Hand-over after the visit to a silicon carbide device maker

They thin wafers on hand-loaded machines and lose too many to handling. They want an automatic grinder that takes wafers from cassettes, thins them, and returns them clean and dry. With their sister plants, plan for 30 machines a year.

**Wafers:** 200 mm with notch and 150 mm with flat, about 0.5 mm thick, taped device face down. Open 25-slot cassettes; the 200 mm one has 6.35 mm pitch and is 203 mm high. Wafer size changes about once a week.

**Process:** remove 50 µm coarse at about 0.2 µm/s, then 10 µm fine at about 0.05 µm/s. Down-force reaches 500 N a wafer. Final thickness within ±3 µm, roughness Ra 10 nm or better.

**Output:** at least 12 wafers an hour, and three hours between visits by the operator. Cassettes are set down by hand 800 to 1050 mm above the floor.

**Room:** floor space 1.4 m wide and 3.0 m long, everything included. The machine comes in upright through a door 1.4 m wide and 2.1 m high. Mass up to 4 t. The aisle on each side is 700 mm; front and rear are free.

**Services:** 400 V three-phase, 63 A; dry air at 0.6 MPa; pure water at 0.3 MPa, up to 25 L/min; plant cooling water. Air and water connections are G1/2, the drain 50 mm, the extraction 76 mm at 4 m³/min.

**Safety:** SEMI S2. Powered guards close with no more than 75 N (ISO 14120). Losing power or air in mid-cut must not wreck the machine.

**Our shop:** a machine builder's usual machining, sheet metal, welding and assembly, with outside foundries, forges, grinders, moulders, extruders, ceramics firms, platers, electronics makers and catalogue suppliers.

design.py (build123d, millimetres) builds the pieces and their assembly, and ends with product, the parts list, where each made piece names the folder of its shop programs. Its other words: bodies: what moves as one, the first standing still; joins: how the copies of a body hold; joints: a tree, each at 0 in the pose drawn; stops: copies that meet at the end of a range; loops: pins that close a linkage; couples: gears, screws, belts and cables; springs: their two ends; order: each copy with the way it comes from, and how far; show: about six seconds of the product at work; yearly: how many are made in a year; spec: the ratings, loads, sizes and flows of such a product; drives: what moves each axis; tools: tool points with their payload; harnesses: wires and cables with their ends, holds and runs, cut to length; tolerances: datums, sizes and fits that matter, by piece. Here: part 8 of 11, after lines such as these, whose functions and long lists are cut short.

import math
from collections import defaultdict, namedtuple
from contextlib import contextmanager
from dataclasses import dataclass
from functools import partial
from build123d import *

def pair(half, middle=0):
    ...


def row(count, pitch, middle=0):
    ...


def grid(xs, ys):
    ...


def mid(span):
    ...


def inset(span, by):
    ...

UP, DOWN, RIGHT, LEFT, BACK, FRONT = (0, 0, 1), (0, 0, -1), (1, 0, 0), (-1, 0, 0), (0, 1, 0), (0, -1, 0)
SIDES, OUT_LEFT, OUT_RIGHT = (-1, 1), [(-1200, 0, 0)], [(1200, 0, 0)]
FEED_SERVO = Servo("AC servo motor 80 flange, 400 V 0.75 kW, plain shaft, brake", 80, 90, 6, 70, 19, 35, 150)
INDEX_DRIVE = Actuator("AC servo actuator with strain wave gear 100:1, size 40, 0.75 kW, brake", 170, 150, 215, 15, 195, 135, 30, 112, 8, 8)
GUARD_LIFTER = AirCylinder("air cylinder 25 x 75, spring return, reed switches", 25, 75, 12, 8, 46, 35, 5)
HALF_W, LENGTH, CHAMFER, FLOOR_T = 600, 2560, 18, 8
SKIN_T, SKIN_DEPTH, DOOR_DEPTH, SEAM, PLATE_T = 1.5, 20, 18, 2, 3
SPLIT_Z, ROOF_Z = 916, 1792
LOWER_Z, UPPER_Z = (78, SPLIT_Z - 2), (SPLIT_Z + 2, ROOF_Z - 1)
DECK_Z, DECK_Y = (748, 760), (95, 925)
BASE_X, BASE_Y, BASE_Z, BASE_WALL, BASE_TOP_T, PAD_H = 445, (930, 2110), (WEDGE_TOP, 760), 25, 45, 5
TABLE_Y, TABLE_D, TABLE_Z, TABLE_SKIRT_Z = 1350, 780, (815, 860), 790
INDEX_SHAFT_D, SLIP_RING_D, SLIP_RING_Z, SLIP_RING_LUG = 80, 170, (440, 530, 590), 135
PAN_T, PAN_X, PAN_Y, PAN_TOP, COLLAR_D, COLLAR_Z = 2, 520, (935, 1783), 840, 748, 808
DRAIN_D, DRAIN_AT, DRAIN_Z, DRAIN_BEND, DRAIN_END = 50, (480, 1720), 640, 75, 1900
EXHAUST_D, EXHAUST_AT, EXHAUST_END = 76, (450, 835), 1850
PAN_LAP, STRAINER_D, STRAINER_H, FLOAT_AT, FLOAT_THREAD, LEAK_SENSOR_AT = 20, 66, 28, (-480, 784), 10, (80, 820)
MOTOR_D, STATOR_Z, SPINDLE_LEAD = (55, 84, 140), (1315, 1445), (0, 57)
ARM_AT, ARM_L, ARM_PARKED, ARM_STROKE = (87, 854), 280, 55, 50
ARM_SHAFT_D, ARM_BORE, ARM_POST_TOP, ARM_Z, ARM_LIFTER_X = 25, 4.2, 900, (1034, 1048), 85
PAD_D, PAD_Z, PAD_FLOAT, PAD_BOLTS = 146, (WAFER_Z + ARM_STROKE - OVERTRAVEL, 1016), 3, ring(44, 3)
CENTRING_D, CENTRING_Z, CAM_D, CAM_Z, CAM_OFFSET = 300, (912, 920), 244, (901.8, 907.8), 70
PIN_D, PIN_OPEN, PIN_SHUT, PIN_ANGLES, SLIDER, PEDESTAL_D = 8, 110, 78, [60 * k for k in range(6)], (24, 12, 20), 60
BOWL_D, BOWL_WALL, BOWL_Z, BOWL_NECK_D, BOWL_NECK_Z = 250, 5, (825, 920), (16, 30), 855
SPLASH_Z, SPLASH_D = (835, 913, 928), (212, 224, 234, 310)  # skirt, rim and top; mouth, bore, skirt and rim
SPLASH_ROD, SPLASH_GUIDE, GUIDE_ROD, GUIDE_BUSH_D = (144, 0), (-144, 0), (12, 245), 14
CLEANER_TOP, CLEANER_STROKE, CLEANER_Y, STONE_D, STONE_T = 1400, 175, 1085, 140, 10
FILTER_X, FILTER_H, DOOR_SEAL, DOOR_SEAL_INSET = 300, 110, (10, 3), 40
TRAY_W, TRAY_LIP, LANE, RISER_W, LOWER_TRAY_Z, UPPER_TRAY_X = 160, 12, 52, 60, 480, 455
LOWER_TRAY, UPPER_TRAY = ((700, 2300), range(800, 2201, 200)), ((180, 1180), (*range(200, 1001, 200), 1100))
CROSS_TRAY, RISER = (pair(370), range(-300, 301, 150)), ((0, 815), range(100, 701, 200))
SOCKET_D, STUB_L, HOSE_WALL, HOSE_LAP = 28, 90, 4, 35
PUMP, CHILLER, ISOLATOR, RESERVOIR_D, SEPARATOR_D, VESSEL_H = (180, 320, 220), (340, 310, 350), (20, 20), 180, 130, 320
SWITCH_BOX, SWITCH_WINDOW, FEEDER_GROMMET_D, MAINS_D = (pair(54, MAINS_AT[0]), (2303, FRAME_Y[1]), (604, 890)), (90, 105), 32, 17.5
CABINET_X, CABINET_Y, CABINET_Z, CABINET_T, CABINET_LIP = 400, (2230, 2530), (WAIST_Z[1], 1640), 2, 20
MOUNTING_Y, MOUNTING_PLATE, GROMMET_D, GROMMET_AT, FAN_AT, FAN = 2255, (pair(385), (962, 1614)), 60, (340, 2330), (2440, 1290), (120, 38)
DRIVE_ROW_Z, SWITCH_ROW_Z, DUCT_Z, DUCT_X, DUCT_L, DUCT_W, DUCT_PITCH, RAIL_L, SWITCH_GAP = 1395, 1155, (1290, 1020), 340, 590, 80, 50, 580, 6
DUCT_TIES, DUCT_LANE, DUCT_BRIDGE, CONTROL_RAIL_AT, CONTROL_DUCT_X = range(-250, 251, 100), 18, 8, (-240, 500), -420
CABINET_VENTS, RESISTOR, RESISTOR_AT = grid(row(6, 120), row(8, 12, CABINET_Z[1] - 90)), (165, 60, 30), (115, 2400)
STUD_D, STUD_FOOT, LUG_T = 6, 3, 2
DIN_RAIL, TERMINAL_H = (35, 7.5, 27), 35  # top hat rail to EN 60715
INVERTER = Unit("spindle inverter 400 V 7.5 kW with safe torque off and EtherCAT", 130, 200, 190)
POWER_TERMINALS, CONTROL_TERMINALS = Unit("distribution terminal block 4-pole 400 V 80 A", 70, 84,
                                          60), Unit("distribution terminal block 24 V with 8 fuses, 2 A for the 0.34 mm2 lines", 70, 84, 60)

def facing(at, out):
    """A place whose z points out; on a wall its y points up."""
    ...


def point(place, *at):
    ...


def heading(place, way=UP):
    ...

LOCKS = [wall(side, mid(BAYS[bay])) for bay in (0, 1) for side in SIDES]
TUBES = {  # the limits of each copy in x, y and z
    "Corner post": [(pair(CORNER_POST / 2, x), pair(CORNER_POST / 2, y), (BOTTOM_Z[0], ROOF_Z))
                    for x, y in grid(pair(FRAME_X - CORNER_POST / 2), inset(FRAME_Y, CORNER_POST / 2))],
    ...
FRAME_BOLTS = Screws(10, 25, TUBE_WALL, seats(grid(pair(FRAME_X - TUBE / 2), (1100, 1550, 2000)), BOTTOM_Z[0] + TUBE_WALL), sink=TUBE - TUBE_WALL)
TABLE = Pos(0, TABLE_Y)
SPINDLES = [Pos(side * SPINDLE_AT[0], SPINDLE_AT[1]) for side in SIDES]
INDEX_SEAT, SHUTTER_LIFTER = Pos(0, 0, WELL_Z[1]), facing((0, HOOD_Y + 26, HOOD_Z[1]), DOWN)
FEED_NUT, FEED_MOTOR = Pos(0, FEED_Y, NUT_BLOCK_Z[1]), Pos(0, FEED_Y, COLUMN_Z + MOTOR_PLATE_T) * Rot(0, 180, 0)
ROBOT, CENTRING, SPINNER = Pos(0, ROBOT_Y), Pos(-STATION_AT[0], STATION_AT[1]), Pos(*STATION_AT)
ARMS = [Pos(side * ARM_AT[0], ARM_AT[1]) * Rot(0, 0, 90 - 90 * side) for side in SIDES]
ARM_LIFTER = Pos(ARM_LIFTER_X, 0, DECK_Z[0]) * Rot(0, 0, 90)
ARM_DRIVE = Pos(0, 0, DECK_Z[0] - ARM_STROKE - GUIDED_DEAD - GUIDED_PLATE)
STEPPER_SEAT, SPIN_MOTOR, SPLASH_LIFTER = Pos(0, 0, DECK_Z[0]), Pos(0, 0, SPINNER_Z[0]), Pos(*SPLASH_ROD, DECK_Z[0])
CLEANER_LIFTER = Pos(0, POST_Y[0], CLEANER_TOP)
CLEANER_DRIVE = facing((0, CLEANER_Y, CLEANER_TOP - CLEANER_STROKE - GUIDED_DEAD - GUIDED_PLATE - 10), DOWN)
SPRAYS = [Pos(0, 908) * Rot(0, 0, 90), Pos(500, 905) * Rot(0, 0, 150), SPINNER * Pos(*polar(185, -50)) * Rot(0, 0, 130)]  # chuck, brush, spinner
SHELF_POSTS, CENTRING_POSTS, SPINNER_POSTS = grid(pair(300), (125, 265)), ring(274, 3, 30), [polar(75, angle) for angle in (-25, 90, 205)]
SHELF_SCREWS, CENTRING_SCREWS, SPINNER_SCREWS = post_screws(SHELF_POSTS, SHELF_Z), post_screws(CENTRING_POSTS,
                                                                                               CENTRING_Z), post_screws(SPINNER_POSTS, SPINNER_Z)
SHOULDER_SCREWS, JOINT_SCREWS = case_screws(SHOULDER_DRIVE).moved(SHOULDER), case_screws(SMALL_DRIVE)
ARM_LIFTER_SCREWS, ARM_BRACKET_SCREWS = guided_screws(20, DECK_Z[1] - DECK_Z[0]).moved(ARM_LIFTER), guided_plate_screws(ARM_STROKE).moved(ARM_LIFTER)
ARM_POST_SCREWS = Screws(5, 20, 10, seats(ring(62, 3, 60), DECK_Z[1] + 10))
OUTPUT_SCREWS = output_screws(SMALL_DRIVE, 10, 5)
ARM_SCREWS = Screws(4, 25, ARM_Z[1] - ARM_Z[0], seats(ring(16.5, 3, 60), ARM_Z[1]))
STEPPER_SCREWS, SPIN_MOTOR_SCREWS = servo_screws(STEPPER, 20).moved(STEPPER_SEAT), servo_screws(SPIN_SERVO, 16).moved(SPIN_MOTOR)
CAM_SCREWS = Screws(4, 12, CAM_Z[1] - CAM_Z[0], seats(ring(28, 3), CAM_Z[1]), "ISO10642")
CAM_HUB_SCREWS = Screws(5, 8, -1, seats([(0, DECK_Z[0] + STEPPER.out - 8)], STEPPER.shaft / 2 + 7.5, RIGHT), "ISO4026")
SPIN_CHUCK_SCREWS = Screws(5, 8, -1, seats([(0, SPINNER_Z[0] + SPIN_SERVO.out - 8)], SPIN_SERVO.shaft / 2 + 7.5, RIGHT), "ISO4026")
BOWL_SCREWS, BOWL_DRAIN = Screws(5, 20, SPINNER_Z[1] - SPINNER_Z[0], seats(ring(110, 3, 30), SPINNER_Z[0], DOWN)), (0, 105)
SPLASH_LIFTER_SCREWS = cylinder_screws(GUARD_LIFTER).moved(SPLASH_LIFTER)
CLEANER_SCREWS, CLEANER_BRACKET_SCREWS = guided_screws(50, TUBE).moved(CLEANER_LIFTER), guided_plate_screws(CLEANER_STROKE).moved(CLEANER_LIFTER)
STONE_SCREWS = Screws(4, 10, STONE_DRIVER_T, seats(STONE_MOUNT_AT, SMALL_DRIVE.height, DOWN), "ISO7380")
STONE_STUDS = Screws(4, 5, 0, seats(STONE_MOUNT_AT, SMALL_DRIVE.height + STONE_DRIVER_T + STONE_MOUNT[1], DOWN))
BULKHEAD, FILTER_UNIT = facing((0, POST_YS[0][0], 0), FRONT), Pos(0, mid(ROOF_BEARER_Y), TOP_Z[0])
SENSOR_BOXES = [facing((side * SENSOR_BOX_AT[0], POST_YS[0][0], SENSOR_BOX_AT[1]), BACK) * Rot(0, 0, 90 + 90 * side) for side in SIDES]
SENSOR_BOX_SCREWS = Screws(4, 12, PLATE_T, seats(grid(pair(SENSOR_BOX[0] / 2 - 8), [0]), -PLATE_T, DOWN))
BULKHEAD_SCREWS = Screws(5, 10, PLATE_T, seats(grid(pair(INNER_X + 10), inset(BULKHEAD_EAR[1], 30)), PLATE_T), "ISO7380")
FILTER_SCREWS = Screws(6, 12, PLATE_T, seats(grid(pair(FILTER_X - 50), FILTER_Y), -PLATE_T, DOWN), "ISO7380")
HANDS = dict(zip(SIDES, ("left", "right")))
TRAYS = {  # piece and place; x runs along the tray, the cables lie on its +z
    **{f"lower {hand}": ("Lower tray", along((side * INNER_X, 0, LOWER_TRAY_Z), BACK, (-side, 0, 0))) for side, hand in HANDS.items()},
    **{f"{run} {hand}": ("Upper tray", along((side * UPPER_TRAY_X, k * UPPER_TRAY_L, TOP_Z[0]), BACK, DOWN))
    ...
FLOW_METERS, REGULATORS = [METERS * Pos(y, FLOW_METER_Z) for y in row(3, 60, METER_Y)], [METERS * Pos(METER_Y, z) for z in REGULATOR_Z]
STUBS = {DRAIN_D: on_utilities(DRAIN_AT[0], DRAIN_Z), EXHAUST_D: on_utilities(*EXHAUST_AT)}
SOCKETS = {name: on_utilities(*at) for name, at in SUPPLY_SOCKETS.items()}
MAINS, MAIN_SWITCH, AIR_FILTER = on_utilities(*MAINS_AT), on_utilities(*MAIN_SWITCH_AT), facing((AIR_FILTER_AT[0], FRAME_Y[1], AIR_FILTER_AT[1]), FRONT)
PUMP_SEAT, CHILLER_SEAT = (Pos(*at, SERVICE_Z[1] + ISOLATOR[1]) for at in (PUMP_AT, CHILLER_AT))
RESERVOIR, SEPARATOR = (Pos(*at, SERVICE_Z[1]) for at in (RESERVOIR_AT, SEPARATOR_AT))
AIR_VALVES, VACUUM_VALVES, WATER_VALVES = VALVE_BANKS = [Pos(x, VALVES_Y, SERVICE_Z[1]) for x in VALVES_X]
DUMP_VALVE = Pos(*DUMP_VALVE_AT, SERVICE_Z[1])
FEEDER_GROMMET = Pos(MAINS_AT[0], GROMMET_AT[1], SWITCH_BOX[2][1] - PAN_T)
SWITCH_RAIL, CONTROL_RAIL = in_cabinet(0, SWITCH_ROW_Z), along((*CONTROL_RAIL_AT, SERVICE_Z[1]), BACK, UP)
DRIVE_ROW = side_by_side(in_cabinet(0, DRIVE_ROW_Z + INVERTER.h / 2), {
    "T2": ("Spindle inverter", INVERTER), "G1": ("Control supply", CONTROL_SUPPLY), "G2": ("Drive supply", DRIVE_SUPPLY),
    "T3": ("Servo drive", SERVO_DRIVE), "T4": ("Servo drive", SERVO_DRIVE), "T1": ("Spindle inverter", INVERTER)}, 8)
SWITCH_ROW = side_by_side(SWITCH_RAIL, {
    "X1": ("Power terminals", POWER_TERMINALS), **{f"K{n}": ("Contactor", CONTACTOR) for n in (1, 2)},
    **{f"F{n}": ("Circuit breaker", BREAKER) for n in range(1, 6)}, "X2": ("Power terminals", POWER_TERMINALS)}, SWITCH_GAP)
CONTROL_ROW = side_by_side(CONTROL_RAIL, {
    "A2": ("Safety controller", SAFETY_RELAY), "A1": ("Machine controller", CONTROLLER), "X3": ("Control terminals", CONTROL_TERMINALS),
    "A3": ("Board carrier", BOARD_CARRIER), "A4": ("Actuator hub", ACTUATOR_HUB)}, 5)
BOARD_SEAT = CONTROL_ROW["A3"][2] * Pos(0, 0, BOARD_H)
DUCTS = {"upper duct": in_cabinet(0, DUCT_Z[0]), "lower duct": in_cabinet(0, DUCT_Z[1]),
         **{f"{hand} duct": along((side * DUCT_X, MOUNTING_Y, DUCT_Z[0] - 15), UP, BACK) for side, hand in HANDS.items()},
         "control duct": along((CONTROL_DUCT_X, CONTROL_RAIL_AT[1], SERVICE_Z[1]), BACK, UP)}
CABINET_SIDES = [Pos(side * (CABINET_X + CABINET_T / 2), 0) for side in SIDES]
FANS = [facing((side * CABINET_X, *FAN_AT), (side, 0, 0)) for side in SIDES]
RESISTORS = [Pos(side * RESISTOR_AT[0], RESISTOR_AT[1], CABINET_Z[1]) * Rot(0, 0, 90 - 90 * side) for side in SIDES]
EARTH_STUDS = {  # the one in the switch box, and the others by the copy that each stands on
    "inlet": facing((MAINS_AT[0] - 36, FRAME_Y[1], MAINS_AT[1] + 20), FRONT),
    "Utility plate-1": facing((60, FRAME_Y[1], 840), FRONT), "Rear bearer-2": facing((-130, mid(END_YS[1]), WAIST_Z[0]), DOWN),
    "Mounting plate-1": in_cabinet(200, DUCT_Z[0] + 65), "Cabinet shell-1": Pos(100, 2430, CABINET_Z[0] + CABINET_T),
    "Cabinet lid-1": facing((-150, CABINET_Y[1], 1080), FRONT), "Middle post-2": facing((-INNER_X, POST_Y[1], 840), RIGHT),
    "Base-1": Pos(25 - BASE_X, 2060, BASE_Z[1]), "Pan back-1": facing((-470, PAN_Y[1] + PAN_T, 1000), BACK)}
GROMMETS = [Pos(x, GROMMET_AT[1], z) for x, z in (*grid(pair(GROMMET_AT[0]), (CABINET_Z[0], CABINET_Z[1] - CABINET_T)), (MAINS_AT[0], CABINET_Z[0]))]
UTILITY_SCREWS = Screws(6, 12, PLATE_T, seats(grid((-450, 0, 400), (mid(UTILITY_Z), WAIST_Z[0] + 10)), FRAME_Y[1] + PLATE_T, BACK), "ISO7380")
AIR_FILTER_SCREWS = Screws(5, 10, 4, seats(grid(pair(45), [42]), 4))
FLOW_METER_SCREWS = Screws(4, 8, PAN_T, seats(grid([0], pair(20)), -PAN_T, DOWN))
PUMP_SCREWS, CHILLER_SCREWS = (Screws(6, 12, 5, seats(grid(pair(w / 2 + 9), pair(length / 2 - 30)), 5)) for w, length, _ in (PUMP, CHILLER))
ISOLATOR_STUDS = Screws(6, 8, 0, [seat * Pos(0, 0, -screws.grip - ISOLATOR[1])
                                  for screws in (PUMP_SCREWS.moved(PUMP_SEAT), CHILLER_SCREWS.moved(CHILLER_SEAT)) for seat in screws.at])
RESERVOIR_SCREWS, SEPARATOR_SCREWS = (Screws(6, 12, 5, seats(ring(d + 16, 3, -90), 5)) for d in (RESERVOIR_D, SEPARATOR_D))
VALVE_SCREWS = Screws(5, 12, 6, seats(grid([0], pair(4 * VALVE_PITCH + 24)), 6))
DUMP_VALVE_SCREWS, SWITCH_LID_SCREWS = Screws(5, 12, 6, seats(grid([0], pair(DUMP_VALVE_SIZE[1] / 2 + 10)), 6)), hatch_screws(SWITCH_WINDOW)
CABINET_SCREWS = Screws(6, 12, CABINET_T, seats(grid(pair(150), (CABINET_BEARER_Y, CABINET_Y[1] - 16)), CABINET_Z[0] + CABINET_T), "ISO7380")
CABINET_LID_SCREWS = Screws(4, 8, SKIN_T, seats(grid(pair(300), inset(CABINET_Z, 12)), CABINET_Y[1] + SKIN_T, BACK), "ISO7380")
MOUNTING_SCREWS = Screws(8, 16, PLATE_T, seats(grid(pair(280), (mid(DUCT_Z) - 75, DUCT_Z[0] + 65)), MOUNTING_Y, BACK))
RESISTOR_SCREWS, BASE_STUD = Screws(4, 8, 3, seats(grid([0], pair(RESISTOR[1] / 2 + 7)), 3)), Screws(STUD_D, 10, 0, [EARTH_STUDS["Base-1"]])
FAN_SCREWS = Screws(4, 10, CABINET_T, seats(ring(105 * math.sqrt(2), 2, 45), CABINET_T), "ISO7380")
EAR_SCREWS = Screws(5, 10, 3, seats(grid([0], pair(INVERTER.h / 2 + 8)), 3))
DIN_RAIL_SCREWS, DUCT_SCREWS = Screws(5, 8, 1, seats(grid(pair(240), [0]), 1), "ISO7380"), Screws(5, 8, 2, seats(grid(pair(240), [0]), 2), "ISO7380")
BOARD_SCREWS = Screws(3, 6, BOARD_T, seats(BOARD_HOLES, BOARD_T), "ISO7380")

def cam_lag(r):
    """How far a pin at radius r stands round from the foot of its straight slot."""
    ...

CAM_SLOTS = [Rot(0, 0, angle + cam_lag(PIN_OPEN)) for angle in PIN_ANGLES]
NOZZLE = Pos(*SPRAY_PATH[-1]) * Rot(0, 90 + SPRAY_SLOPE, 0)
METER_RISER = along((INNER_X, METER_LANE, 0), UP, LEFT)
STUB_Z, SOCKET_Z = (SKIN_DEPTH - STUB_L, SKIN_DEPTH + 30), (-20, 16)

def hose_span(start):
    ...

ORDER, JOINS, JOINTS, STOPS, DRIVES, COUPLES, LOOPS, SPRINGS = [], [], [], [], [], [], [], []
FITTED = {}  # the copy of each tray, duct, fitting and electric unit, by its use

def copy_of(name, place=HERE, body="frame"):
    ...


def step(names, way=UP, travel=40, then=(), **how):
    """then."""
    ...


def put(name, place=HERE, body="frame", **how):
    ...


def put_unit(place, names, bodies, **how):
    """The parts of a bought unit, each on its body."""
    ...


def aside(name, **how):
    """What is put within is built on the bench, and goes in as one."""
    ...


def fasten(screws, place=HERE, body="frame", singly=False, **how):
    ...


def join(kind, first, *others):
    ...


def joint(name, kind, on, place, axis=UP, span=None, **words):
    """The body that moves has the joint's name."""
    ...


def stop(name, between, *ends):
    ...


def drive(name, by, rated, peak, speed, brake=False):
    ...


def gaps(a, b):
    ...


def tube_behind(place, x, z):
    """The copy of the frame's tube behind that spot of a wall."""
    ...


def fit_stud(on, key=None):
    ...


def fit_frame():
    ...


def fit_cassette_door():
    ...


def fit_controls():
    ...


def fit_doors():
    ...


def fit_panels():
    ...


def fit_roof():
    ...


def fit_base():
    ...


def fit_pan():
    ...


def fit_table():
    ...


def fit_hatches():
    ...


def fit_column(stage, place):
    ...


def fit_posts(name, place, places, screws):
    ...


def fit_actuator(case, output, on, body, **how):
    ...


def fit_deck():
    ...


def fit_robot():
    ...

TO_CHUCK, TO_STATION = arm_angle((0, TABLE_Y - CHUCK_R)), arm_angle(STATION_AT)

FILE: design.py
def fit_arm(task, side, place):
    lift, swing, pad, turned_to = f"{task} lift", f"{task} arm", f"{task} pad", place * Rot(0, 0, side * ARM_PARKED)
    end = turned_to * Pos(ARM_L, 0)
    with aside(f"{task} post", travel=200):
        join("press", put("Arm post", place), put("Arm bush", place))
    fasten(ARM_POST_SCREWS, place, travel=220)
    with aside(f"{task} drive", way=DOWN, travel=330, then=[(side * 100, 0, 0), (0, -400, 0), (side * HALF_W, 0, 0)]):
        cylinder = put_unit(place * ARM_LIFTER, ("Arm cylinder", "Arm cylinder slide"), ("frame", lift))
        put("Arm bracket", place, lift, way=DOWN)
        fasten(ARM_BRACKET_SCREWS, place, lift)
        actuator = fit_actuator(place * ARM_DRIVE, turned_to * ARM_DRIVE, lift, swing)
        fasten(JOINT_SCREWS, place * ARM_DRIVE, lift)
        put("Arm shaft", turned_to, swing)
        fasten(OUTPUT_SCREWS, turned_to * ARM_DRIVE, swing)
    fasten(ARM_LIFTER_SCREWS, place)
    with aside(swing, travel=50, then=[(0, -250, 0), (side * HALF_W, 0, 0)]):
        frame = put("Pad frame", end, pad)
        join("glue", put("Porous pad", end, pad, way=DOWN), frame)
        for at in PAD_BOLTS:
            spring = put("Pad spring", end * Pos(*at, PAD_Z[1]), pad)
            SPRINGS.append({"copy": spring, "from": [pad, point(end, *at, PAD_Z[1])], "to": [swing, point(end, *at, ARM_Z[0])]})
        arm = put("Transfer arm", turned_to, swing)
        bolts = step([copy_of("Pad bolt", end * Pos(*at), pad) for at in PAD_BOLTS], travel=45)
    fasten(ARM_SCREWS, turned_to, swing)
    put("Arm fitting", turned_to * Pos(0, 0, ARM_Z[0]), swing)
    put("Arm fitting", end * Pos(0, 0, ARM_Z[0] - PAD_FLOAT), pad)
    joint(lift, "slide", "frame", place * ARM_LIFTER, DOWN, (0, ARM_STROKE))
    stop(lift, cylinder, 0, ARM_STROKE)
    drive(lift, cylinder, 200, 265, 200, brake=True)
    joint(swing, "hinge", lift, place * ARM_DRIVE, (0, 0, side), (TO_STATION, TO_CHUCK))
    drive(swing, actuator, 4, 9, 120)
    joint(pad, "slide", swing, end * Pos(0, 0, ARM_Z[0]), span=(0, PAD_FLOAT))
    stop(pad, (bolts[0], arm), 0)
    stop(pad, (frame, arm), PAD_FLOAT)


CAM_TURN = round(cam_lag(PIN_OPEN) - cam_lag(PIN_SHUT), 2)


def fit_centring_table():
    cam = "centring cam"
    motor = put_unit(CENTRING * STEPPER_SEAT, ("Centring motor", "Centring motor shaft"), ("frame", cam), way=DOWN, travel=80, then=OUT_LEFT)
    fasten(STEPPER_SCREWS, CENTRING, travel=100, then=OUT_LEFT)
    put("Cam hub", CENTRING, cam)
    fasten(CAM_HUB_SCREWS, CENTRING, cam)
    put("Centring cam", CENTRING, cam)
    fasten(CAM_SCREWS, CENTRING, cam)
    fit_posts("Centring post", CENTRING, CENTRING_POSTS, CENTRING_SCREWS)
    joint(cam, "hinge", "frame", CENTRING * STEPPER_SEAT, DOWN, (0, CAM_TURN))
    drive(cam, motor, 0.9, 1.2, 60)
    for k, (angle, slot) in enumerate(zip(PIN_ANGLES, CAM_SLOTS), 1):
        body, place = f"centring pin {k}", CENTRING * Rot(0, 0, angle) * Pos(PIN_OPEN, 0)
        with aside(body):
            slider = join("press", put("Centring slider", place, body), put("Centring pin", place, body))
        joint(body, "slide", "frame", place * Pos(0, 0, mid(CENTRING_Z)), LEFT, (0, PIN_OPEN - PIN_SHUT))
        stop(body, (slider, "Centring plate-1"), 0, PIN_OPEN - PIN_SHUT)
        LOOPS.append({"between": [cam, body], "type": "slot", "at": point(place, 0, 0, mid(CAM_Z)), "axis": UP, "along": heading(slot, BACK)})
    with aside("centring plate", travel=50):
        join("press", put("Centring plate", CENTRING), put("Centring pedestal", CENTRING))
    fasten(CENTRING_SCREWS[1], CENTRING, travel=80)


FROM_UNDER_DECK = {"way": DOWN, "travel": 225, "then": [(0, -200, 0), *OUT_RIGHT]}


def fit_spinner():
    with aside("spinner", travel=215, then=OUT_RIGHT):
        put("Spinner plate", SPINNER)
        motor = put_unit(SPINNER * SPIN_MOTOR, ("Spinner motor", "Spinner motor shaft"), ("frame", "spinner"), way=DOWN, travel=70)
        fasten(SPIN_MOTOR_SCREWS, SPINNER)
        step([copy_of("Spinner post", SPINNER * Pos(*at)) for at in SPINNER_POSTS], DOWN, 90)
        fasten(SPINNER_SCREWS[1], SPINNER)
        with aside("bowl", travel=80):
            join("press", put("Spinner bowl", SPINNER), put("Spinner seal", SPINNER * Pos(0, 0, BOWL_NECK_Z), travel=80))
            FITTED["bowl"] = put("Large fitting", SPINNER * facing((*BOWL_DRAIN, BOWL_Z[0]), DOWN), way=DOWN)
        fasten(BOWL_SCREWS, SPINNER, travel=100)
    fasten(SPINNER_SCREWS[0], SPINNER, travel=440, then=OUT_RIGHT)
    put("Spin chuck", SPINNER, "spinner")
    fasten(SPIN_CHUCK_SCREWS, SPINNER, "spinner", travel=40, then=[(0, 0, 120)])
    cylinder = put_unit(SPINNER * SPLASH_LIFTER, ("Guard cylinder", "Guard rod"), ("frame", "splash guard"), **FROM_UNDER_DECK)
    fasten(SPLASH_LIFTER_SCREWS, SPINNER, travel=160)
    join("press", put("Guide bush", SPINNER * Pos(*SPLASH_GUIDE)), "Deck-1")
    put("Splash guard", SPINNER, "splash guard", travel=160)
    for k, place in enumerate(SPRAYS, 1):
        with aside(f"spray {k}", travel=230):
            join("crimp", put("Spray pipe", place), put("Pipe holder", place * Pos(0, 0, DECK_Z[1]), way=DOWN, travel=60),
                 put("Spray nozzle", place * NOZZLE, way=heading(place * NOZZLE)))
    joint("spinner", "hinge", "frame", SPINNER * SPIN_MOTOR)
    drive("spinner", motor, 0.6, 1.9, 18000)
    joint("splash guard", "slide", "frame", SPINNER * SPLASH_LIFTER, span=(0, GUARD_LIFTER.stroke))
    stop("splash guard", cylinder, 0, GUARD_LIFTER.stroke)
    drive("splash guard", cylinder, 220, 240, 150)


def fit_cleaner():
    lift, stone = "cleaner lift", "cleaner"
    with aside("cleaner", way=DOWN, travel=20, then=[(0, -200, 0), *OUT_RIGHT]):
        cylinder = put_unit(CLEANER_LIFTER, ("Cleaner cylinder", "Cleaner slide"), ("frame", lift))
        put("Cleaner bracket", body=lift, way=DOWN)
        fasten(CLEANER_BRACKET_SCREWS, body=lift)
        actuator = fit_actuator(CLEANER_DRIVE, CLEANER_DRIVE, lift, stone, way=DOWN)
        fasten(JOINT_SCREWS, CLEANER_DRIVE, lift)
        with aside("stone", way=DOWN):
            join("glue", put("Stone holder", CLEANER_DRIVE, stone), put("Cleaning stone", CLEANER_DRIVE, stone, way=DOWN))
            step([copy_of("Stone mount", CLEANER_DRIVE * seat, stone) for seat in STONE_STUDS.at])
            put("Stone driver", CLEANER_DRIVE, stone)
            fasten(STONE_SCREWS, CLEANER_DRIVE, stone)
        fasten(OUTPUT_SCREWS, CLEANER_DRIVE, stone, travel=40)
    fasten(CLEANER_SCREWS)
    joint(lift, "slide", "frame", CLEANER_LIFTER, DOWN, (0, CLEANER_STROKE))
    stop(lift, cylinder, 0, CLEANER_STROKE)
    drive(lift, cylinder, 200, 265, 200, brake=True)
    joint(stone, "hinge", lift, CLEANER_DRIVE)
    drive(stone, actuator, 4, 9, 360)


def fit_clean_bay():
    put("Bulkhead", BULKHEAD, way=FRONT, travel=10, then=[(0, 0, -60), *OUT_RIGHT])
    fasten(BULKHEAD_SCREWS, BULKHEAD, travel=60)
    for place, way_out in zip(SENSOR_BOXES, (OUT_LEFT, OUT_RIGHT)):
        put("Sensor box", place, way=BACK, travel=120, then=way_out)
        fasten(SENSOR_BOX_SCREWS, place, travel=40, then=way_out)
    for place, (name, _) in zip(LOCKS, grid(("Long door seal", "Short door seal"), SIDES)):
        for z in inset(UPPER_Z, DOOR_SEAL[0] / 2):
            join("glue", put(name, place * Pos(0, z), way=heading(place)), tube_behind(place, 0, z))


def tubes_at(place, xs, ys):
    """The frame's tubes on which a sheet lies."""
    limits = [sorted(span) for span in zip(*[point(place, *corner) for corner in zip(xs, ys, (0, TRAY_LIP))])]
    return [f"{name}-{k}" for name, all_limits in TUBES.items()
            for k, tube in enumerate(all_limits, 1) if sorted(gaps(limits, tube))[1] < 0 == max(gaps(limits, tube))]


def fit_trays():
    sizes = {"Lower tray": (LOWER_TRAY, TRAY_W), "Upper tray": (UPPER_TRAY, TRAY_W), "Cross tray": (CROSS_TRAY, TRAY_W), "Cable riser": (RISER, RISER_W)}
    for key, (name, place) in TRAYS.items():
        (span, _), width = sizes[name]
        sideways = [(-point(place)[0], 0, 0)] * (name == "Upper tray")
        FITTED[key] = join("weld", put(name, place, way=heading(place), travel=70, then=sideways), *tubes_at(place, span, pair(width / 2)))
    for hand in HANDS.values():
        join("weld", FITTED[f"upper {hand}"], FITTED[f"rear upper {hand}"])
    FITTED["meters"] = join("weld", put("Meter panel", way=LEFT, travel=200, then=[(0, -200, 0), (0, 0, ROOF_Z)]),
                            "Middle post-4", "Rear waist rail-2", FITTED["lower right"])
    for name in ("Control tray", "Valve tray"):
        join("weld", put(name), "Foot bearer-1", "Tray bearer-1")
    join("weld", put("Pump tray"), "Tray bearer-2", "End bearer-2")


def fit_services():
    step([copy_of("Isolator", seat) for seat in ISOLATOR_STUDS.at], travel=20)
    for name, place, screws in (("Vacuum pump", PUMP_SEAT, PUMP_SCREWS), ("Spindle chiller", CHILLER_SEAT, CHILLER_SCREWS),
                                ("Air reservoir", RESERVOIR, RESERVOIR_SCREWS),
                                ("Water separator", SEPARATOR, SEPARATOR_SCREWS), ("Dump valve", DUMP_VALVE, DUMP_VALVE_SCREWS),
                                *zip(("Air valves", "Vacuum valves", "Water valves"), VALVE_BANKS, [VALVE_SCREWS] * 3)):
        put(name, place, travel=20)
        fasten(screws, place, singly=True)
    for place in FLOW_METERS:
        put("Flow meter", place, way=RIGHT)
        fasten(FLOW_METER_SCREWS, place, travel=40)
    for place in REGULATORS:
        put("Air regulator", place, way=LEFT, travel=50)
        put("Ring nut", place * Pos(0, 0, 6), way=RIGHT, travel=50)
    hoses = []
    for place, use, start, pipe in zip(STUBS.values(), ("Drain", "Exhaust"), (DRAIN_END, EXHAUST_END), ("Drain pipe-1", "Mist duct-1")):
        with aside(f"{use} hose", way=BACK, travel=750):
            hoses.append(join("press", put(f"{use} hose", place), pipe))  # stretched over both pipe ends
            for z, way in zip(inset(hose_span(start), HOSE_LAP / 2), (FRONT, BACK)):
                join("clamp", put(f"{use} clip", place * Pos(0, 0, z), way=way), hoses[-1])
    with aside("utilities", way=BACK, travel=160):
        plate = put("Utility plate")
        fit_stud(plate)
        fit_stud(plate, "inlet")
        box = join("weld", put("Switch box", way=FRONT), plate)
        for name, way in (("Switch box side", RIGHT), ("Switch box rim", LEFT)):
            join("weld", put(name, way=way), box, plate)
        for name, place, hose in zip(("Drain stub", "Exhaust stub"), STUBS.values(), hoses):
            join("press", join("weld", put(name, place, way=BACK, travel=80), plate), hose)
        for use, place in SOCKETS.items():
            FITTED[f"{use} socket"] = join("weld", put("Supply socket", place, way=BACK), plate)
            FITTED[use] = put("Large fitting", place * facing((0, 0, SOCKET_Z[0]), DOWN), way=FRONT)
        for name, place in (("Main switch", MAIN_SWITCH), ("Mains gland nut", MAINS)):  # through the box's opening
            put(name, place, way=FRONT, travel=60, then=[(0, 0, mid(SWITCH_BOX[2]) - point(place)[2]), (-150, 0, 0)])
        for name, place, way in (("Main switch handle", MAIN_SWITCH, BACK), ("Mains gland", MAINS, BACK), ("Air service unit", AIR_FILTER, FRONT)):
            put(name, place, way=way)
        fasten(AIR_FILTER_SCREWS, AIR_FILTER)
        put("Feeder grommet", FEEDER_GROMMET)
    fasten(UTILITY_SCREWS)
    join("rests", put("Leak sensor", Pos(*LEAK_SENSOR_AT, FLOOR_T), travel=20, then=OUT_RIGHT), "Floor plate-1")


def fit_rail(place, units):
    out = heading(place)
    rail = put("Din rail", place, way=out)
    fasten(DIN_RAIL_SCREWS, place)
    for key, (name, _, seat) in units.items():
        FITTED[key] = join("snap", put(name, seat, way=out), rail)


def fit_duct(key):
    FITTED[key] = put("Wiring duct", DUCTS[key], way=heading(DUCTS[key]))
    fasten(DUCT_SCREWS, DUCTS[key])

def fit_electrics():
    with aside("cabinet", travel=10, then=[(0, 400, 0)]):
        shell = put("Cabinet shell")
        fit_stud(shell)
        for place, fan in zip(CABINET_SIDES, FANS):
            join("weld", put("Cabinet side", place, way=heading(fan)), shell)
        for seat in MOUNTING_SCREWS.at:
            join("weld", put("Mounting boss", seat, way=BACK), shell)
        for place in GROMMETS:
            put("Cabinet grommet", place)
        with aside("mounting plate", way=BACK, travel=320):
            fit_stud(put("Mounting plate"))
            fit_rail(SWITCH_RAIL, SWITCH_ROW)
            join("press", put("Comb busbar", SWITCH_ROW["F2"][2], travel=20), FITTED["F1"], FITTED["F2"], FITTED["F3"])
            for key, (name, _, place) in DRIVE_ROW.items():
                FITTED[key] = put(name, place, way=BACK)
                fasten(EAR_SCREWS, place)
            for key in list(DUCTS)[:-1]:
                fit_duct(key)
        fasten(MOUNTING_SCREWS)
        for fan in FANS:
            put("Cabinet fan", fan, way=heading(fan, DOWN), travel=10)
            fasten(FAN_SCREWS, fan)
        for place in RESISTORS:
            put("Braking resistor", place)
            fasten(RESISTOR_SCREWS, place)
    fasten(CABINET_SCREWS, singly=True, travel=32)
    fit_rail(CONTROL_RAIL, CONTROL_ROW)
    put("Interface board", BOARD_SEAT)
    fasten(BOARD_SCREWS, BOARD_SEAT, travel=120)
    fit_duct("control duct")


fit_base()
fit_pan()
fit_table()
fit_column("fine", SPINDLES[0])
fit_column("coarse", SPINDLES[1])
fit_frame()
fasten(FRAME_BOLTS, singly=True)
fit_cassette_door()
fit_deck()
fit_robot()
fit_centring_table()
fit_spinner()
fit_arm("loading", -1, ARMS[0])
fit_arm("unloading", 1, ARMS[1])
put("Guide rod", SPINNER * Pos(*SPLASH_GUIDE, SPLASH_Z[1]), "splash guard", **FROM_UNDER_DECK)
fit_cleaner()
fit_clean_bay()
fit_services()
fit_electrics()
fit_controls()
fit_roof()
put("Fan filter unit", FILTER_UNIT, way=DOWN, travel=160, then=OUT_RIGHT)
fasten(FILTER_SCREWS, FILTER_UNIT, travel=160, then=OUT_RIGHT)
with aside("cabinet lid", way=BACK):
    fit_stud(put("Cabinet lid"))
fasten(CABINET_LID_SCREWS)
fit_hatches()
fit_doors()
fit_panels()


# ---- Cables and hoses ----
Cable = namedtuple("Cable", "kind d amps", defaults=[0])
MAINS_CABLE, LOAD_CABLE = Cable("4x10 cable", MAINS_D, 35), Cable("4x1.5 cable", 8, 1.8)
# One cable for each motor: encoder and winding temperature run on a twisted pair with a screen of its own
SPINDLE_CABLE = Cable("4G2.5+(2x0.34) screened hybrid robot cable, data pair twisted and screened apart", 12, 13)
SERVO_CABLE, ENCODER_AMPS = Cable("4G0.75+(2x0.34) screened hybrid servo cable, data pair twisted and screened apart", 8, 2.5), 0.15
GAUGE_CABLE = Cable("4x2x0.25 screened twisted-pair cable", 5.3, 0.13)
ACTUATOR_CABLE, LINK_CABLE = Cable("4x0.75 screened robot cable", 6, 2), Cable("4x0.25 screened cable", 4, 1.5)
CONTROL_FEED, ACTUATOR_FEED = Cable("2x2.5 cable", 7.5, 11), Cable("2x4 cable", 9, 12)
BRAKE_CABLE = Cable("3x1.5 screened cable", 7.5, 2)  # 13 A for the seconds of a stop
NETWORK_CABLE, USB_CABLE, DATA_CABLE = Cable("Cat6", 5.5), Cable("USB cable", 4, 0.5), Cable("3x0.25 screened cable", 4, 0.05)
PHASES, BUS = ["L1", "L2", "L3"], ["+48V", "GND", "CAN_H", "CAN_L"]
PHASE_COLOURS = ["brown", "black", "grey", "green-yellow", "white 0.34 mm2", "blue 0.34 mm2"]
CORE_COLOURS = "brown blue white black grey pink green yellow red violet orange white".split()
RAIL_TIERS = (0, 11, 22, 33, 44, -11, -22, -33)  # rows of terminals, from half the depth of a unit
POWER_LANE, CONTROL_LANE, HOSE_LANE, TOP, BOTTOM = -LANE, 0, LANE, 1, -1
WAYS = {**{key: place * Pos(0, 0, SKIN_T) for key, (_, place) in TRAYS.items()}, **{key: place * Pos(0, 0, DUCT_BRIDGE) for key, place in DUCTS.items()},
        "meters": METER_RISER * Pos(0, -HOSE_LANE, PAN_T)}
LATER = {"after": "Lamp foot-1"}  # most lines go in just before the doors and panels
UNITS, TAKEN, HARNESSES = {**DRIVE_ROW, **SWITCH_ROW, **CONTROL_ROW}, defaultdict(lambda: (0, 0)), []


def hose(d):
    return Cable(f"PU hose {d}/{round(d * 2 / 3)}", d)


def signal(cores, amps=0.1):
    return Cable(f"{cores}x0.34 cable", round(3.5 + 0.3 * cores, 1), amps)


def reeds(name):
    """A cylinder's two reed switches share a cable."""
    return ["+24VIN", "GND", f"{name}_IN", f"{name}_OUT"]


def port(copy, place, at, out, by="fitting"):
    """A socket of a copy, given in the coordinates of a place."""
    seat = place * facing(at, out)
    return {"on": copy, "by": by, "at": point(seat), "out": heading(seat), "row": heading(seat, RIGHT),
            **({"pitch": 3.5} if by == "ferrule" else {"keyed": "label"} if by[0].isupper() else {})}


class Harness:
    """A tree of ties along the trays and ducts. Each end hangs on one of them, and each line finds its own way."""

    def __init__(self, name, lane=0, after=LATER["after"]):
        self.name, self.lane, self.after = name, lane, after
        self.ends, self.ties, self.hangs_on, self.lines, self.wires, self.cables = {}, {}, {}, [], [], []
        HARNESSES.append(self)

    def way(self, start, way, stations, *via, lane=None):
        lane = self.lane if lane is None else lane
        for station in stations:
            tie = f"{way} {station}"
            further = station > UPPER_TRAY[0][1] and f"rear {way}" in TRAYS
            self.ties[tie] = FITTED[f"rear {way}" if further else way], WAYS[way] * Pos(station, math.copysign(DUCT_LANE, lane) if way in DUCTS else lane)
            self.hangs_on[tie], start, via = (start, via), tie, ()
        return start

    def end(self, name, words, tie=None, *via):
        self.ends[name], self.hangs_on[name] = words, (tie, via)
        return name

    def terminal(self, key, side, pins, pitch=3.5, by="ferrule", tie=None, raised=0, toward=SIDES):
        """The next free terminals on the top or bottom of a unit, wired from the duct that it faces."""
        (_, unit, place), (used, tier), width = UNITS[key], TAKEN[key, side], pins * pitch + 2
        used, tier = (used, tier) if used + width <= unit.w else (0, tier + 1)
        TAKEN[key, side] = used + width, tier
        level = 70 + 24 * tier if key in DRIVE_ROW else unit.d // 2 + RAIL_TIERS[tier]
        words = port(FITTED[key], place, (used + (width - unit.w) / 2, side * unit.h / 2, level + raised), (0, side, 0), by)
        duct = "control duct" if key in CONTROL_ROW else "lower duct" if (key in SWITCH_ROW and side == BOTTOM) else "upper duct"
        station = point(WAYS[duct].inverse(), *words["at"])[0]
        tie = tie or f"{duct} {min(DUCT_TIES, key=lambda other: min(abs(station + 70 * way - other) for way in toward))}"
        return self.end(f"{key}-{sum(name.startswith(key) for name in self.ends) + 1}", {**words, **({"pitch": pitch} if by == "ferrule" else {})}, tie)

    def cable(self, cable, a, b, nets=(), colours=CORE_COLOURS, first=1):
        cores = [[net, str(pin), str(pin), colour, ENCODER_AMPS if "DATA" in net else cable.amps * (net != "PE")]
                 for pin, (net, colour) in enumerate(zip(nets, colours), first)]
        self.cables.append({"kind": cable.kind, "d": cable.d, "from": a, "to": b,
                            **({"cores": cores} if cores else {"amps": cable.amps} if cable.amps else {})})
        self.lines.append((a, b, cable.d))

    def wire(self, mm2, amps, a, b, nets, pins=(1, 1)):
        for k, net in enumerate(nets):
            colour = "green-yellow" if net == "PE" else "black 600 V" if net[-2:] in PHASES else "blue"
            self.wires.append([net, f"{a}.{pins[0] + k}", f"{b}.{pins[1] + k}", f"{mm2} mm2 {colour}", amps * (net != "PE")])
            self.lines.append((a, b, 1 + 1.6 * math.sqrt(mm2)))

    def to_root(self, name):
        return [name, *self.to_root(self.hangs_on[name][0])] if name else []

    def words(self):
        bundles, across = defaultdict(list), defaultdict(float)  # the lines from each tie or end toward the root
        for a, b, d in self.lines:
            for name in set(self.to_root(a)) ^ set(self.to_root(b)):
                bundles[name].append(d)
        for name, bundle in bundles.items():
            for stop_at in (name, self.hangs_on[name][0]):
                across[stop_at] = max(across[stop_at], 1.2 * math.hypot(*bundle))
        holds = {name: {"tie": copy, "at": point(place, 0, 0, math.ceil(across[name] / 2) + 1), "along": heading(place, RIGHT)}
                 for name, (copy, place) in self.ties.items() if name in across}
        runs = []
        for name, (start, via) in self.hangs_on.items():
            if name in bundles:
                straight = {start, name} <= set(holds) and start.split()[:-1] == name.split()[:-1]
                cut = CUT_LENGTHS.get(self.name, {}).get(name, PATCH_LENGTHS.get(self.name, 0))
                length = round(math.dist(holds[start]["at"], holds[name]["at"])) + 1 if straight else cut
                runs.append({"via": [start, length, *map(list, via), name], **({"cover": "ties"} if len(bundles[name]) > 3 and length > 300 else {})})
        return {"name": self.name, "after": self.after, "ends": self.ends, "holds": holds, "runs": runs, "wires": self.wires, "cables": self.cables}


def patch(name, cable, a, b, *via, nets=(), **words):
    """One short cable or hose that needs no tie."""
    harness = Harness(name, **words)
    harness.cable(cable, harness.end("a", a), harness.end("b", b, "a", *via), nets, PHASE_COLOURS if "PE" in nets else CORE_COLOURS)


def lug(on, out, layer=0):
    """A ring lug on the earth stud of that copy."""
    stud = EARTH_STUDS[on]
    return {"on": FITTED[on], "by": f"ring M{STUD_D}", "at": point(stud, 0, 0, STUD_FOOT + layer * LUG_T), "out": list(out), "row": heading(stud)}


def bond(name, a, b, *via):
    """One protective conductor, as thick as the mains' phases."""
    harness = Harness(f"{name} earth")
    harness.wire(10, 0, harness.end("a", a), harness.end("b", b, "a", *via), ["PE"])


def phases(source):
    return [f"{source}_{phase}" for phase in PHASES]


def motor_nets(motor):
    return [f"{motor}_{core}" if core != "PE" else core for core in ("U", "V", "W", "PE", "DATA+", "DATA-")]


CUT_LENGTHS = {  # the free length up to each end or tie
    "Power": {"left duct -150": 220, "lower duct 250": 190, "lower left 2200": 845, "K1-1": 125, "K1-2": 135, "K2-1": 135, "K2-2": 155, "F3-1": 155,
        "X1-2": 140, "F4-1": 120, "F5-1": 135, "X1-3": 160, "F1-1": 180, "T1-1": 175, "F2-1": 150, "T2-1": 155, "F3-2": 165, "T4-1": 170, "T3-1": 170,
        "G2-1": 185, "F4-2": 155, "X2-1": 160, "F5-2": 150, "G1-1": 185, "left duct 150": 195, "upper left 2100": 450, "T3-2": 215, "fine feed": 355,
        "right duct 150": 240, "upper right 2100": 450, "T3-3": 205, "coarse feed": 355, "T3-4": 250, "index": 610, "T4-2": 235, "chuck 1": 540, "T4-3": 245,
        "chuck 2": 555, "T4-4": 265, "chuck 3": 595, "X2-2": 220, "X2-3": 200, "X1-4": 125, "plate earth": 255, "pump": 270, "chiller": 455, "X1-1": 111},
    "Fine spindle": {"upper left 2000": 560, "stator": 735, "T1-1": 350, "resistor": 345, "chopper": 250},
    "Coarse spindle": {"upper right 2000": 520, "stator": 730, "T2-1": 335, "resistor": 340, "chopper": 240},
    "Control": {"left riser 100": 225, "front -300": 300, "upper right 400": 385, "right riser 700": 305, "right duct -150": 825, "upper duct -250": 245,
        "G1-1": 125, "G2-1": 165, "fan 1": 195, "fan 2": 195, "K1-1": 145, "K2-1": 185, "T2-1": 240, "T2-2": 180, "T3-1": 220, "T3-2": 285, "T4-1": 265,
        "T4-2": 325, "T1-1": 160, "screen": 330, "screen data": 360, "key": 290, "selector": 180, "strap": 135, "stop 1": 180, "stop 2": 185, "stop 3": 190,
        "stop 4": 310, "stop 5": 175, "lock 1": 965, "lock 2": 955, "lamps": 190, "fine brake": 390, "fine limit input": 350, "fine limit": 490,
        "fine gauge": 870, "cassette 1": 560, "coarse brake": 390, "coarse limit input": 345, "coarse limit": 425, "coarse gauge": 870, "cassette 2": 980,
        "bearing air input": 365, "bearing air": 195, "balance air input": 385, "balance air": 425, "index brake": 645, "water valves": 345,
        "vacuum valves": 315, "hub lift": 255, "hub shoulder": 320, "shoulder": 1020, "hub loading arm": 265, "loading arm": 430, "hub unloading arm": 250,
        "unloading arm": 520, "hub spinner": 200, "cleaner": 870, "hub air valves": 185, "air valves": 320, "X1-1": 155, "T1-2": 130, "T2-3": 155,
        "lock 4": 625, "spinner": 610, "valve supply": 320, "lock 3": 635, "door interlock": 230, "trunk 1": 300, "trunk 2": 300, "flow 1": 545, "flow 2": 550,
        "flow 3": 560, "upper left 200": 205, "filter unit": 235, "T3-3": 235, "T4-3": 225, "dump valve": 325, "leak": 255, "float": 470, "brush": 670,
        "lift brake": 355, "lift": 340, "floor -300": 235, "lower left 1200": 605, "A4-1": 180, "J1": 285, "J4": 245, "J5": 260, "J6": 220, "J7": 215,
        "J8": 320, "hub cleaner": 310, "A4-4": 205, "J3": 240, "X3-1": 210, "X3-2": 215, "X3-3": 200, "X3-4": 190, "X3-5": 190, "X3-6": 190, "J2": 275,
        "A4-2": 235, "A4-3": 320, "X3-8": 215, "X3-9": 205, "J11": 225, "J12": 235, "J13": 235, "J10": 220, "J9": 345, "A1-3": 210, "A1-4": 285, "X3-11": 180,
        "A1-16": 195, "A1-1": 180, "A2-2": 220, "A2-3": 210, "X3-7": 215, "A1-7": 170, "A1-8": 180, "A1-9": 180, "X3-10": 220, "A2-17": 210, "A2-19": 225,
        "A1-15": 175, "A2-21": 205, "A2-23": 215, "low riser 300": 345, "A2-1": 175, "A1-2": 190, "A2-4": 185, "A1-5": 205, "A2-5": 175, "A2-6": 185,
        "A2-7": 180, "A2-8": 180, "A2-9": 180, "A2-10": 185, "A2-11": 185, "A2-12": 195, "A2-13": 185, "A2-14": 190, "A2-15": 200, "A1-6": 215, "A2-16": 200,
        "A2-18": 200, "A1-10": 180, "A1-11": 180, "A1-12": 185, "A1-13": 190, "A1-14": 210, "A2-20": 175, "A2-22": 170, "A2-24": 170, "A2-25": 170,
        "lower right 1200": 605},
    "Rear hoses": {"meters 700": 570, "upper right 2000": 300, "roof 300": 330, "vacuum to": 455, "water from": 645, "water to": 420, "bearing air to": 190,
        "balance air to": 280, "fine bearing from": 165, "fine bearing to": 825, "fine water from": 440, "fine water to": 320, "fine wheel from": 390,
        "balancer 1 from": 285, "balancer 2 from": 230, "coarse bearing from": 155, "coarse bearing to": 865, "coarse water from": 460, "coarse water to": 275,
        "coarse wheel from": 345, "balancer 3 from": 220, "balancer 4 from": 205, "chilled flow to": 175, "jacket flow from": 310, "jacket flow to": 690,
        "jacket return from": 695, "table 1 from": 475, "table 1 to": 510, "table 2 from": 490, "table 2 to": 515, "table 3 from": 510, "table 3 to": 530,
        "table 4 from": 545, "table 4 to": 555, "cleaner 1 from": 560, "cleaner 1 to": 505, "cleaner 2 from": 580, "cleaner 2 to": 680, "valve air from": 465,
        "vacuum from": 365, "bearing air from": 500, "balance air from": 480, "chilled flow from": 530, "jacket return to": 535, "balancer 4 to": 670,
        "coarse wheel to": 640, "balancer 3 to": 670, "shutter 1 to": 785, "shutter 2 to": 670, "balancer 2 to": 680, "fine wheel to": 595,
        "balancer 1 to": 685, "shutter 1 from": 470, "shutter 2 from": 440, "valve air to": 220},
    "Deck hoses": {"loading lift 1 from": 560, "loading lift 1 to": 615, "loading lift 2 from": 590, "loading lift 2 to": 545, "loading pad from": 555,
        "loading pad to": 470, "loading input": 475, "loading switches": 580, "unloading lift 1 from": 620, "unloading lift 1 to": 565,
        "unloading lift 2 from": 445, "unloading lift 2 to": 510, "unloading pad from": 580, "unloading pad to": 470, "unloading input": 505,
        "unloading switches": 540},
    "Rinse drain": {"drain to": 385, "drain from": 640},
}
PATCH_LENGTHS = {"Mapping sensor": 34,
                 "Mains": 200, "USB": 295, "Cleaner switches": 415, "Centring": 415, "Air inlet": 265, "Air main": 480, "Jacket link": 350, "Blade": 1190,
                 "Splash guard": 585, "Guard switches": 620, "Door switches": 485, "Cassette door 1": 565, "Cassette door 2": 545, "Spray 1": 920,
                 "Spray 2": 780, "Spray 3": 600, "Chuck 1 motor": 195, "Chuck 2 motor": 195, "Chuck 3 motor": 195, "Upper arm cable": 140,
                 "Upper arm hose": 150, "Forearm cable": 140, "Forearm hose": 150, "Base earth": 225, "Pan earth": 215, "Cabinet earth": 315, "Lid earth": 355,
                 "Shutter switches": 675, "Valve link": 140, "Pump inlet": 1005, "Separator drain": 680, "Separator air": 185, "Cooling in": 210,
                 "Cooling out": 210, "Blow-off": 120, "Back-flush": 135, "Loading arm": 335, "Unloading arm": 335, "Spinner vacuum": 680,
                 "Chuck 1 vacuum": 130, "Chuck 2 vacuum": 130, "Chuck 3 vacuum": 130, "Dresser 1": 360, "Dresser 2": 360, "Switched air": 360,
                 "Steady air": 530, "Feeder": 370, "Inlet earth": 100, "Frame earth": 185}
STAGES = list(zip((1, 2), ("fine", "coarse"), SIDES, HANDS.values(), SPINDLES))


def on_slip_ring(part, angle, z, by="fitting"):
    return port(f"Slip ring {part}-1", TABLE * Rot(0, 0, angle), (SLIP_RING_D / 2, 0, z), RIGHT, by)


# 3 x 400 V, 35 A from the mains: main switch in its box, terminals X1, then
#   over contactors K1 and K2; at any stop button or open side door the safety controller A2 has the spindles braked, and drops both 5 s later:
#     F1, 13 A: inverter T1, fine spindle          F2, 13 A: inverter T2, coarse spindle
#     each inverter brakes into its resistor, in a power cut on the rotor's own energy
#     F3, 5 A: drive T3 (both feeds, index), drive T4 (three chucks, over the slip ring), supply G2
#   unswitched: F4, 3.6 A: terminals X2, vacuum pump and chiller          F5, 0.5 A: supply G1
# Protective earth, 10 mm2: utility plate, frame, base, pan, mounting plate, cabinet and its lid; doors and loose panels carry nothing electric
def wire_power():
    loom = Harness("Power", POWER_LANE)
    left = loom.way(None, "upper duct", DUCT_TIES)
    down = loom.way(left, "left duct", [-150])
    loom.way(down, "lower duct", DUCT_TIES[::-1])
    loom.way(down, "lower left", range(2200, 1599, -200), (-DUCT_X, GROMMET_AT[1], CABINET_Z[0]), (-450, 2350, 620))

    def terminal(key, side, pins=3, **words):
        return loom.terminal(key, side, pins, 17 if key[0] in "FK" else 7.5, **words)

    loom.wire(16, 31, terminal("X1", TOP), terminal("K1", TOP), phases("Q"))
    loom.wire(16, 31, *[terminal(key, BOTTOM, tie="lower duct -150") for key in ("K1", "K2")], phases("K1"))
    loom.wire(16, 31, *[terminal(key, TOP, tie="upper duct -50") for key in ("K2", "F3")], phases("K2"))  # the comb busbar feeds F1 and F2
    chain = [terminal(key, TOP) for key in ("X1", "F4", "F5")]
    for a, b, amps in zip(chain, chain[1:], (4.1, 0.5)):
        loom.wire(6, amps, a, b, phases("Q"))
    earth, earthed = terminal("X1", TOP, 7), 0
    for breaker, keys, amps in (("F1", ["T1"], 13), ("F2", ["T2"], 13), ("F3", ["T4", "T3", "G2"], 5), ("F4", ["X2"], 3.6), ("F5", ["G1"], 0.5)):
        chain = [terminal(breaker, BOTTOM), *[terminal(key, BOTTOM, 4) for key in keys]]
        for earthed, (a, b) in enumerate(zip(chain, chain[1:]), earthed + 1):
            mm2 = 4 if amps > 10 else 2.5
            loom.wire(mm2, amps, a, b, phases(breaker))
            loom.wire(mm2, 0, earth, b, ["PE"], (earthed, 4))

    def motor(name, key, tie, *far):
        loom.cable(SERVO_CABLE, terminal(key, BOTTOM, 6, tie=tie), loom.end(name, *far), motor_nets(name.replace(" ", "_")), PHASE_COLOURS)

    for k, stage, side, hand, place in STAGES:
        grommet, spindle = (side * DUCT_X, GROMMET_AT[1], CABINET_Z[1]), Harness(f"{stage.capitalize()} spindle", POWER_LANE)
        overhead = spindle.way(spindle.way(None, f"{hand} duct", [150, 250]), f"upper {hand}", [2000], grommet)
        stator = spindle.end("stator", port(f"Spindle stator-{k}", place, (*SPINDLE_LEAD, STATOR_Z[1] + 16), UP, "lead"),
                             overhead, point(place, side * 230, 120, 1700), point(place, side * 60, 40, 1670))
        spindle.cable(SPINDLE_CABLE, spindle.terminal(f"T{k}", BOTTOM, 6, 7.5, tie=f"{hand} duct 150", raised=100), stator, motor_nets(stage), PHASE_COLOURS)
        chopper, resistor = (port(*terminals, "ferrule") | {"pitch": 7.5} for terminals in (
            (FITTED[f"T{k}"], UNITS[f"T{k}"][2], (0, -INVERTER.h / 2, 135), FRONT),
            (f"Braking resistor-{k}", RESISTORS[k - 1], (RESISTOR[0] / 2, 0, RESISTOR[2] / 2), RIGHT)))
        way_up = (side * (DUCT_X - 14), GROMMET_AT[1] + 10, CABINET_Z[1]), (side * (DUCT_X - 40), 2385, 1690)
        spindle.cable(BRAKE_CABLE, spindle.end("chopper", chopper, f"{hand} duct 150"), spindle.end("resistor", resistor, f"{hand} duct 250", *way_up),
                      [f"T{k}_R+", f"T{k}_R-", "PE"], ["brown", "black", "green-yellow"])
        overhead = loom.way(loom.way(f"upper duct {-250 * side}", f"{hand} duct", [150, 250], lane=CONTROL_LANE),
                            f"upper {hand}", [2100], grommet, lane=CONTROL_LANE)
        motor(f"{stage} feed", "T3", f"upper duct {50 - 100 * side}",
              port(f"Feed motor-{k}", place * FEED_MOTOR, (0, FEED_SERVO.square / 2, -110), BACK, "M17 6"), overhead)
    motor("index", "T3", "upper duct 150", port("Index actuator-1", TABLE * INDEX_SEAT, (-INDEX_DRIVE.body / 2, 0, -95), LEFT, "M17 6"),
          "lower left 1600", (-BASE_X, TABLE_Y + 70, 280))
    for k, angle in enumerate(row(3, 20, 180), 1):
        motor(f"chuck {k}", "T4", "upper duct 250", on_slip_ring("stator", angle, mid(SLIP_RING_Z), "M17 6"),
              "lower left 1600", (-BASE_X + 40, TABLE_Y + 90 - 25 * k, 450))
    for name, words in (("pump", port("Vacuum pump-1", PUMP_SEAT, (0, -55, PUMP[2]), UP, "lead")),
                        ("chiller", port("Spindle chiller-1", CHILLER_SEAT, (-CHILLER[0] / 2, 100, 300), LEFT, "lead"))):
        loom.cable(LOAD_CABLE, terminal("X2", TOP, 4, tie="left duct -150"), loom.end(name, words, "lower left 2200"), phases("F4") + ["PE"], PHASE_COLOURS)

    patch("Mains", MAINS_CABLE, {"by": "open", "at": point(MAINS, 0, 0, 34), "out": FRONT},
          port("Main switch-1", MAIN_SWITCH, (0, -40, -90), FRONT, "ferrule") | {"pitch": 15}, nets=PHASES + ["PE"])
    patch("Feeder", MAINS_CABLE, port("Main switch-1", MAIN_SWITCH, (0, 0, -110), DOWN, "ferrule") | {"pitch": 15},
          port(FITTED["X1"], UNITS["X1"][2], (0, -POWER_TERMINALS.h / 2, TERMINAL_H), FRONT, "ferrule") | {"pitch": 15},
          point(FEEDER_GROMMET), point(GROMMETS[-1]), nets=phases("Q") + ["PE"])
    loom.wire(10, 0, terminal("X1", TOP, 1), loom.end("plate earth", lug("Mounting plate-1", LEFT), "upper duct -50"), ["PE"])
    bond("Inlet", port("Main switch-1", MAIN_SWITCH, (28, -40, -20), FRONT, "ferrule"), lug("inlet", UP))
    bond("Frame", lug("Utility plate-1", LEFT), lug("Rear bearer-2", RIGHT))
    bond("Base", lug("Middle post-2", BACK), lug("Base-1", LEFT))
    bond("Pan", lug("Middle post-2", FRONT, 1), lug("Pan back-1", DOWN))
    bond("Cabinet", port(FITTED["X1"], UNITS["X1"][2], (20, 0, POWER_TERMINALS.d), UP, "ferrule"), lug("Cabinet shell-1", RIGHT))
    bond("Lid", lug("Cabinet shell-1", LEFT, 1), lug("Cabinet lid-1", DOWN), (-80, 2420, 980))
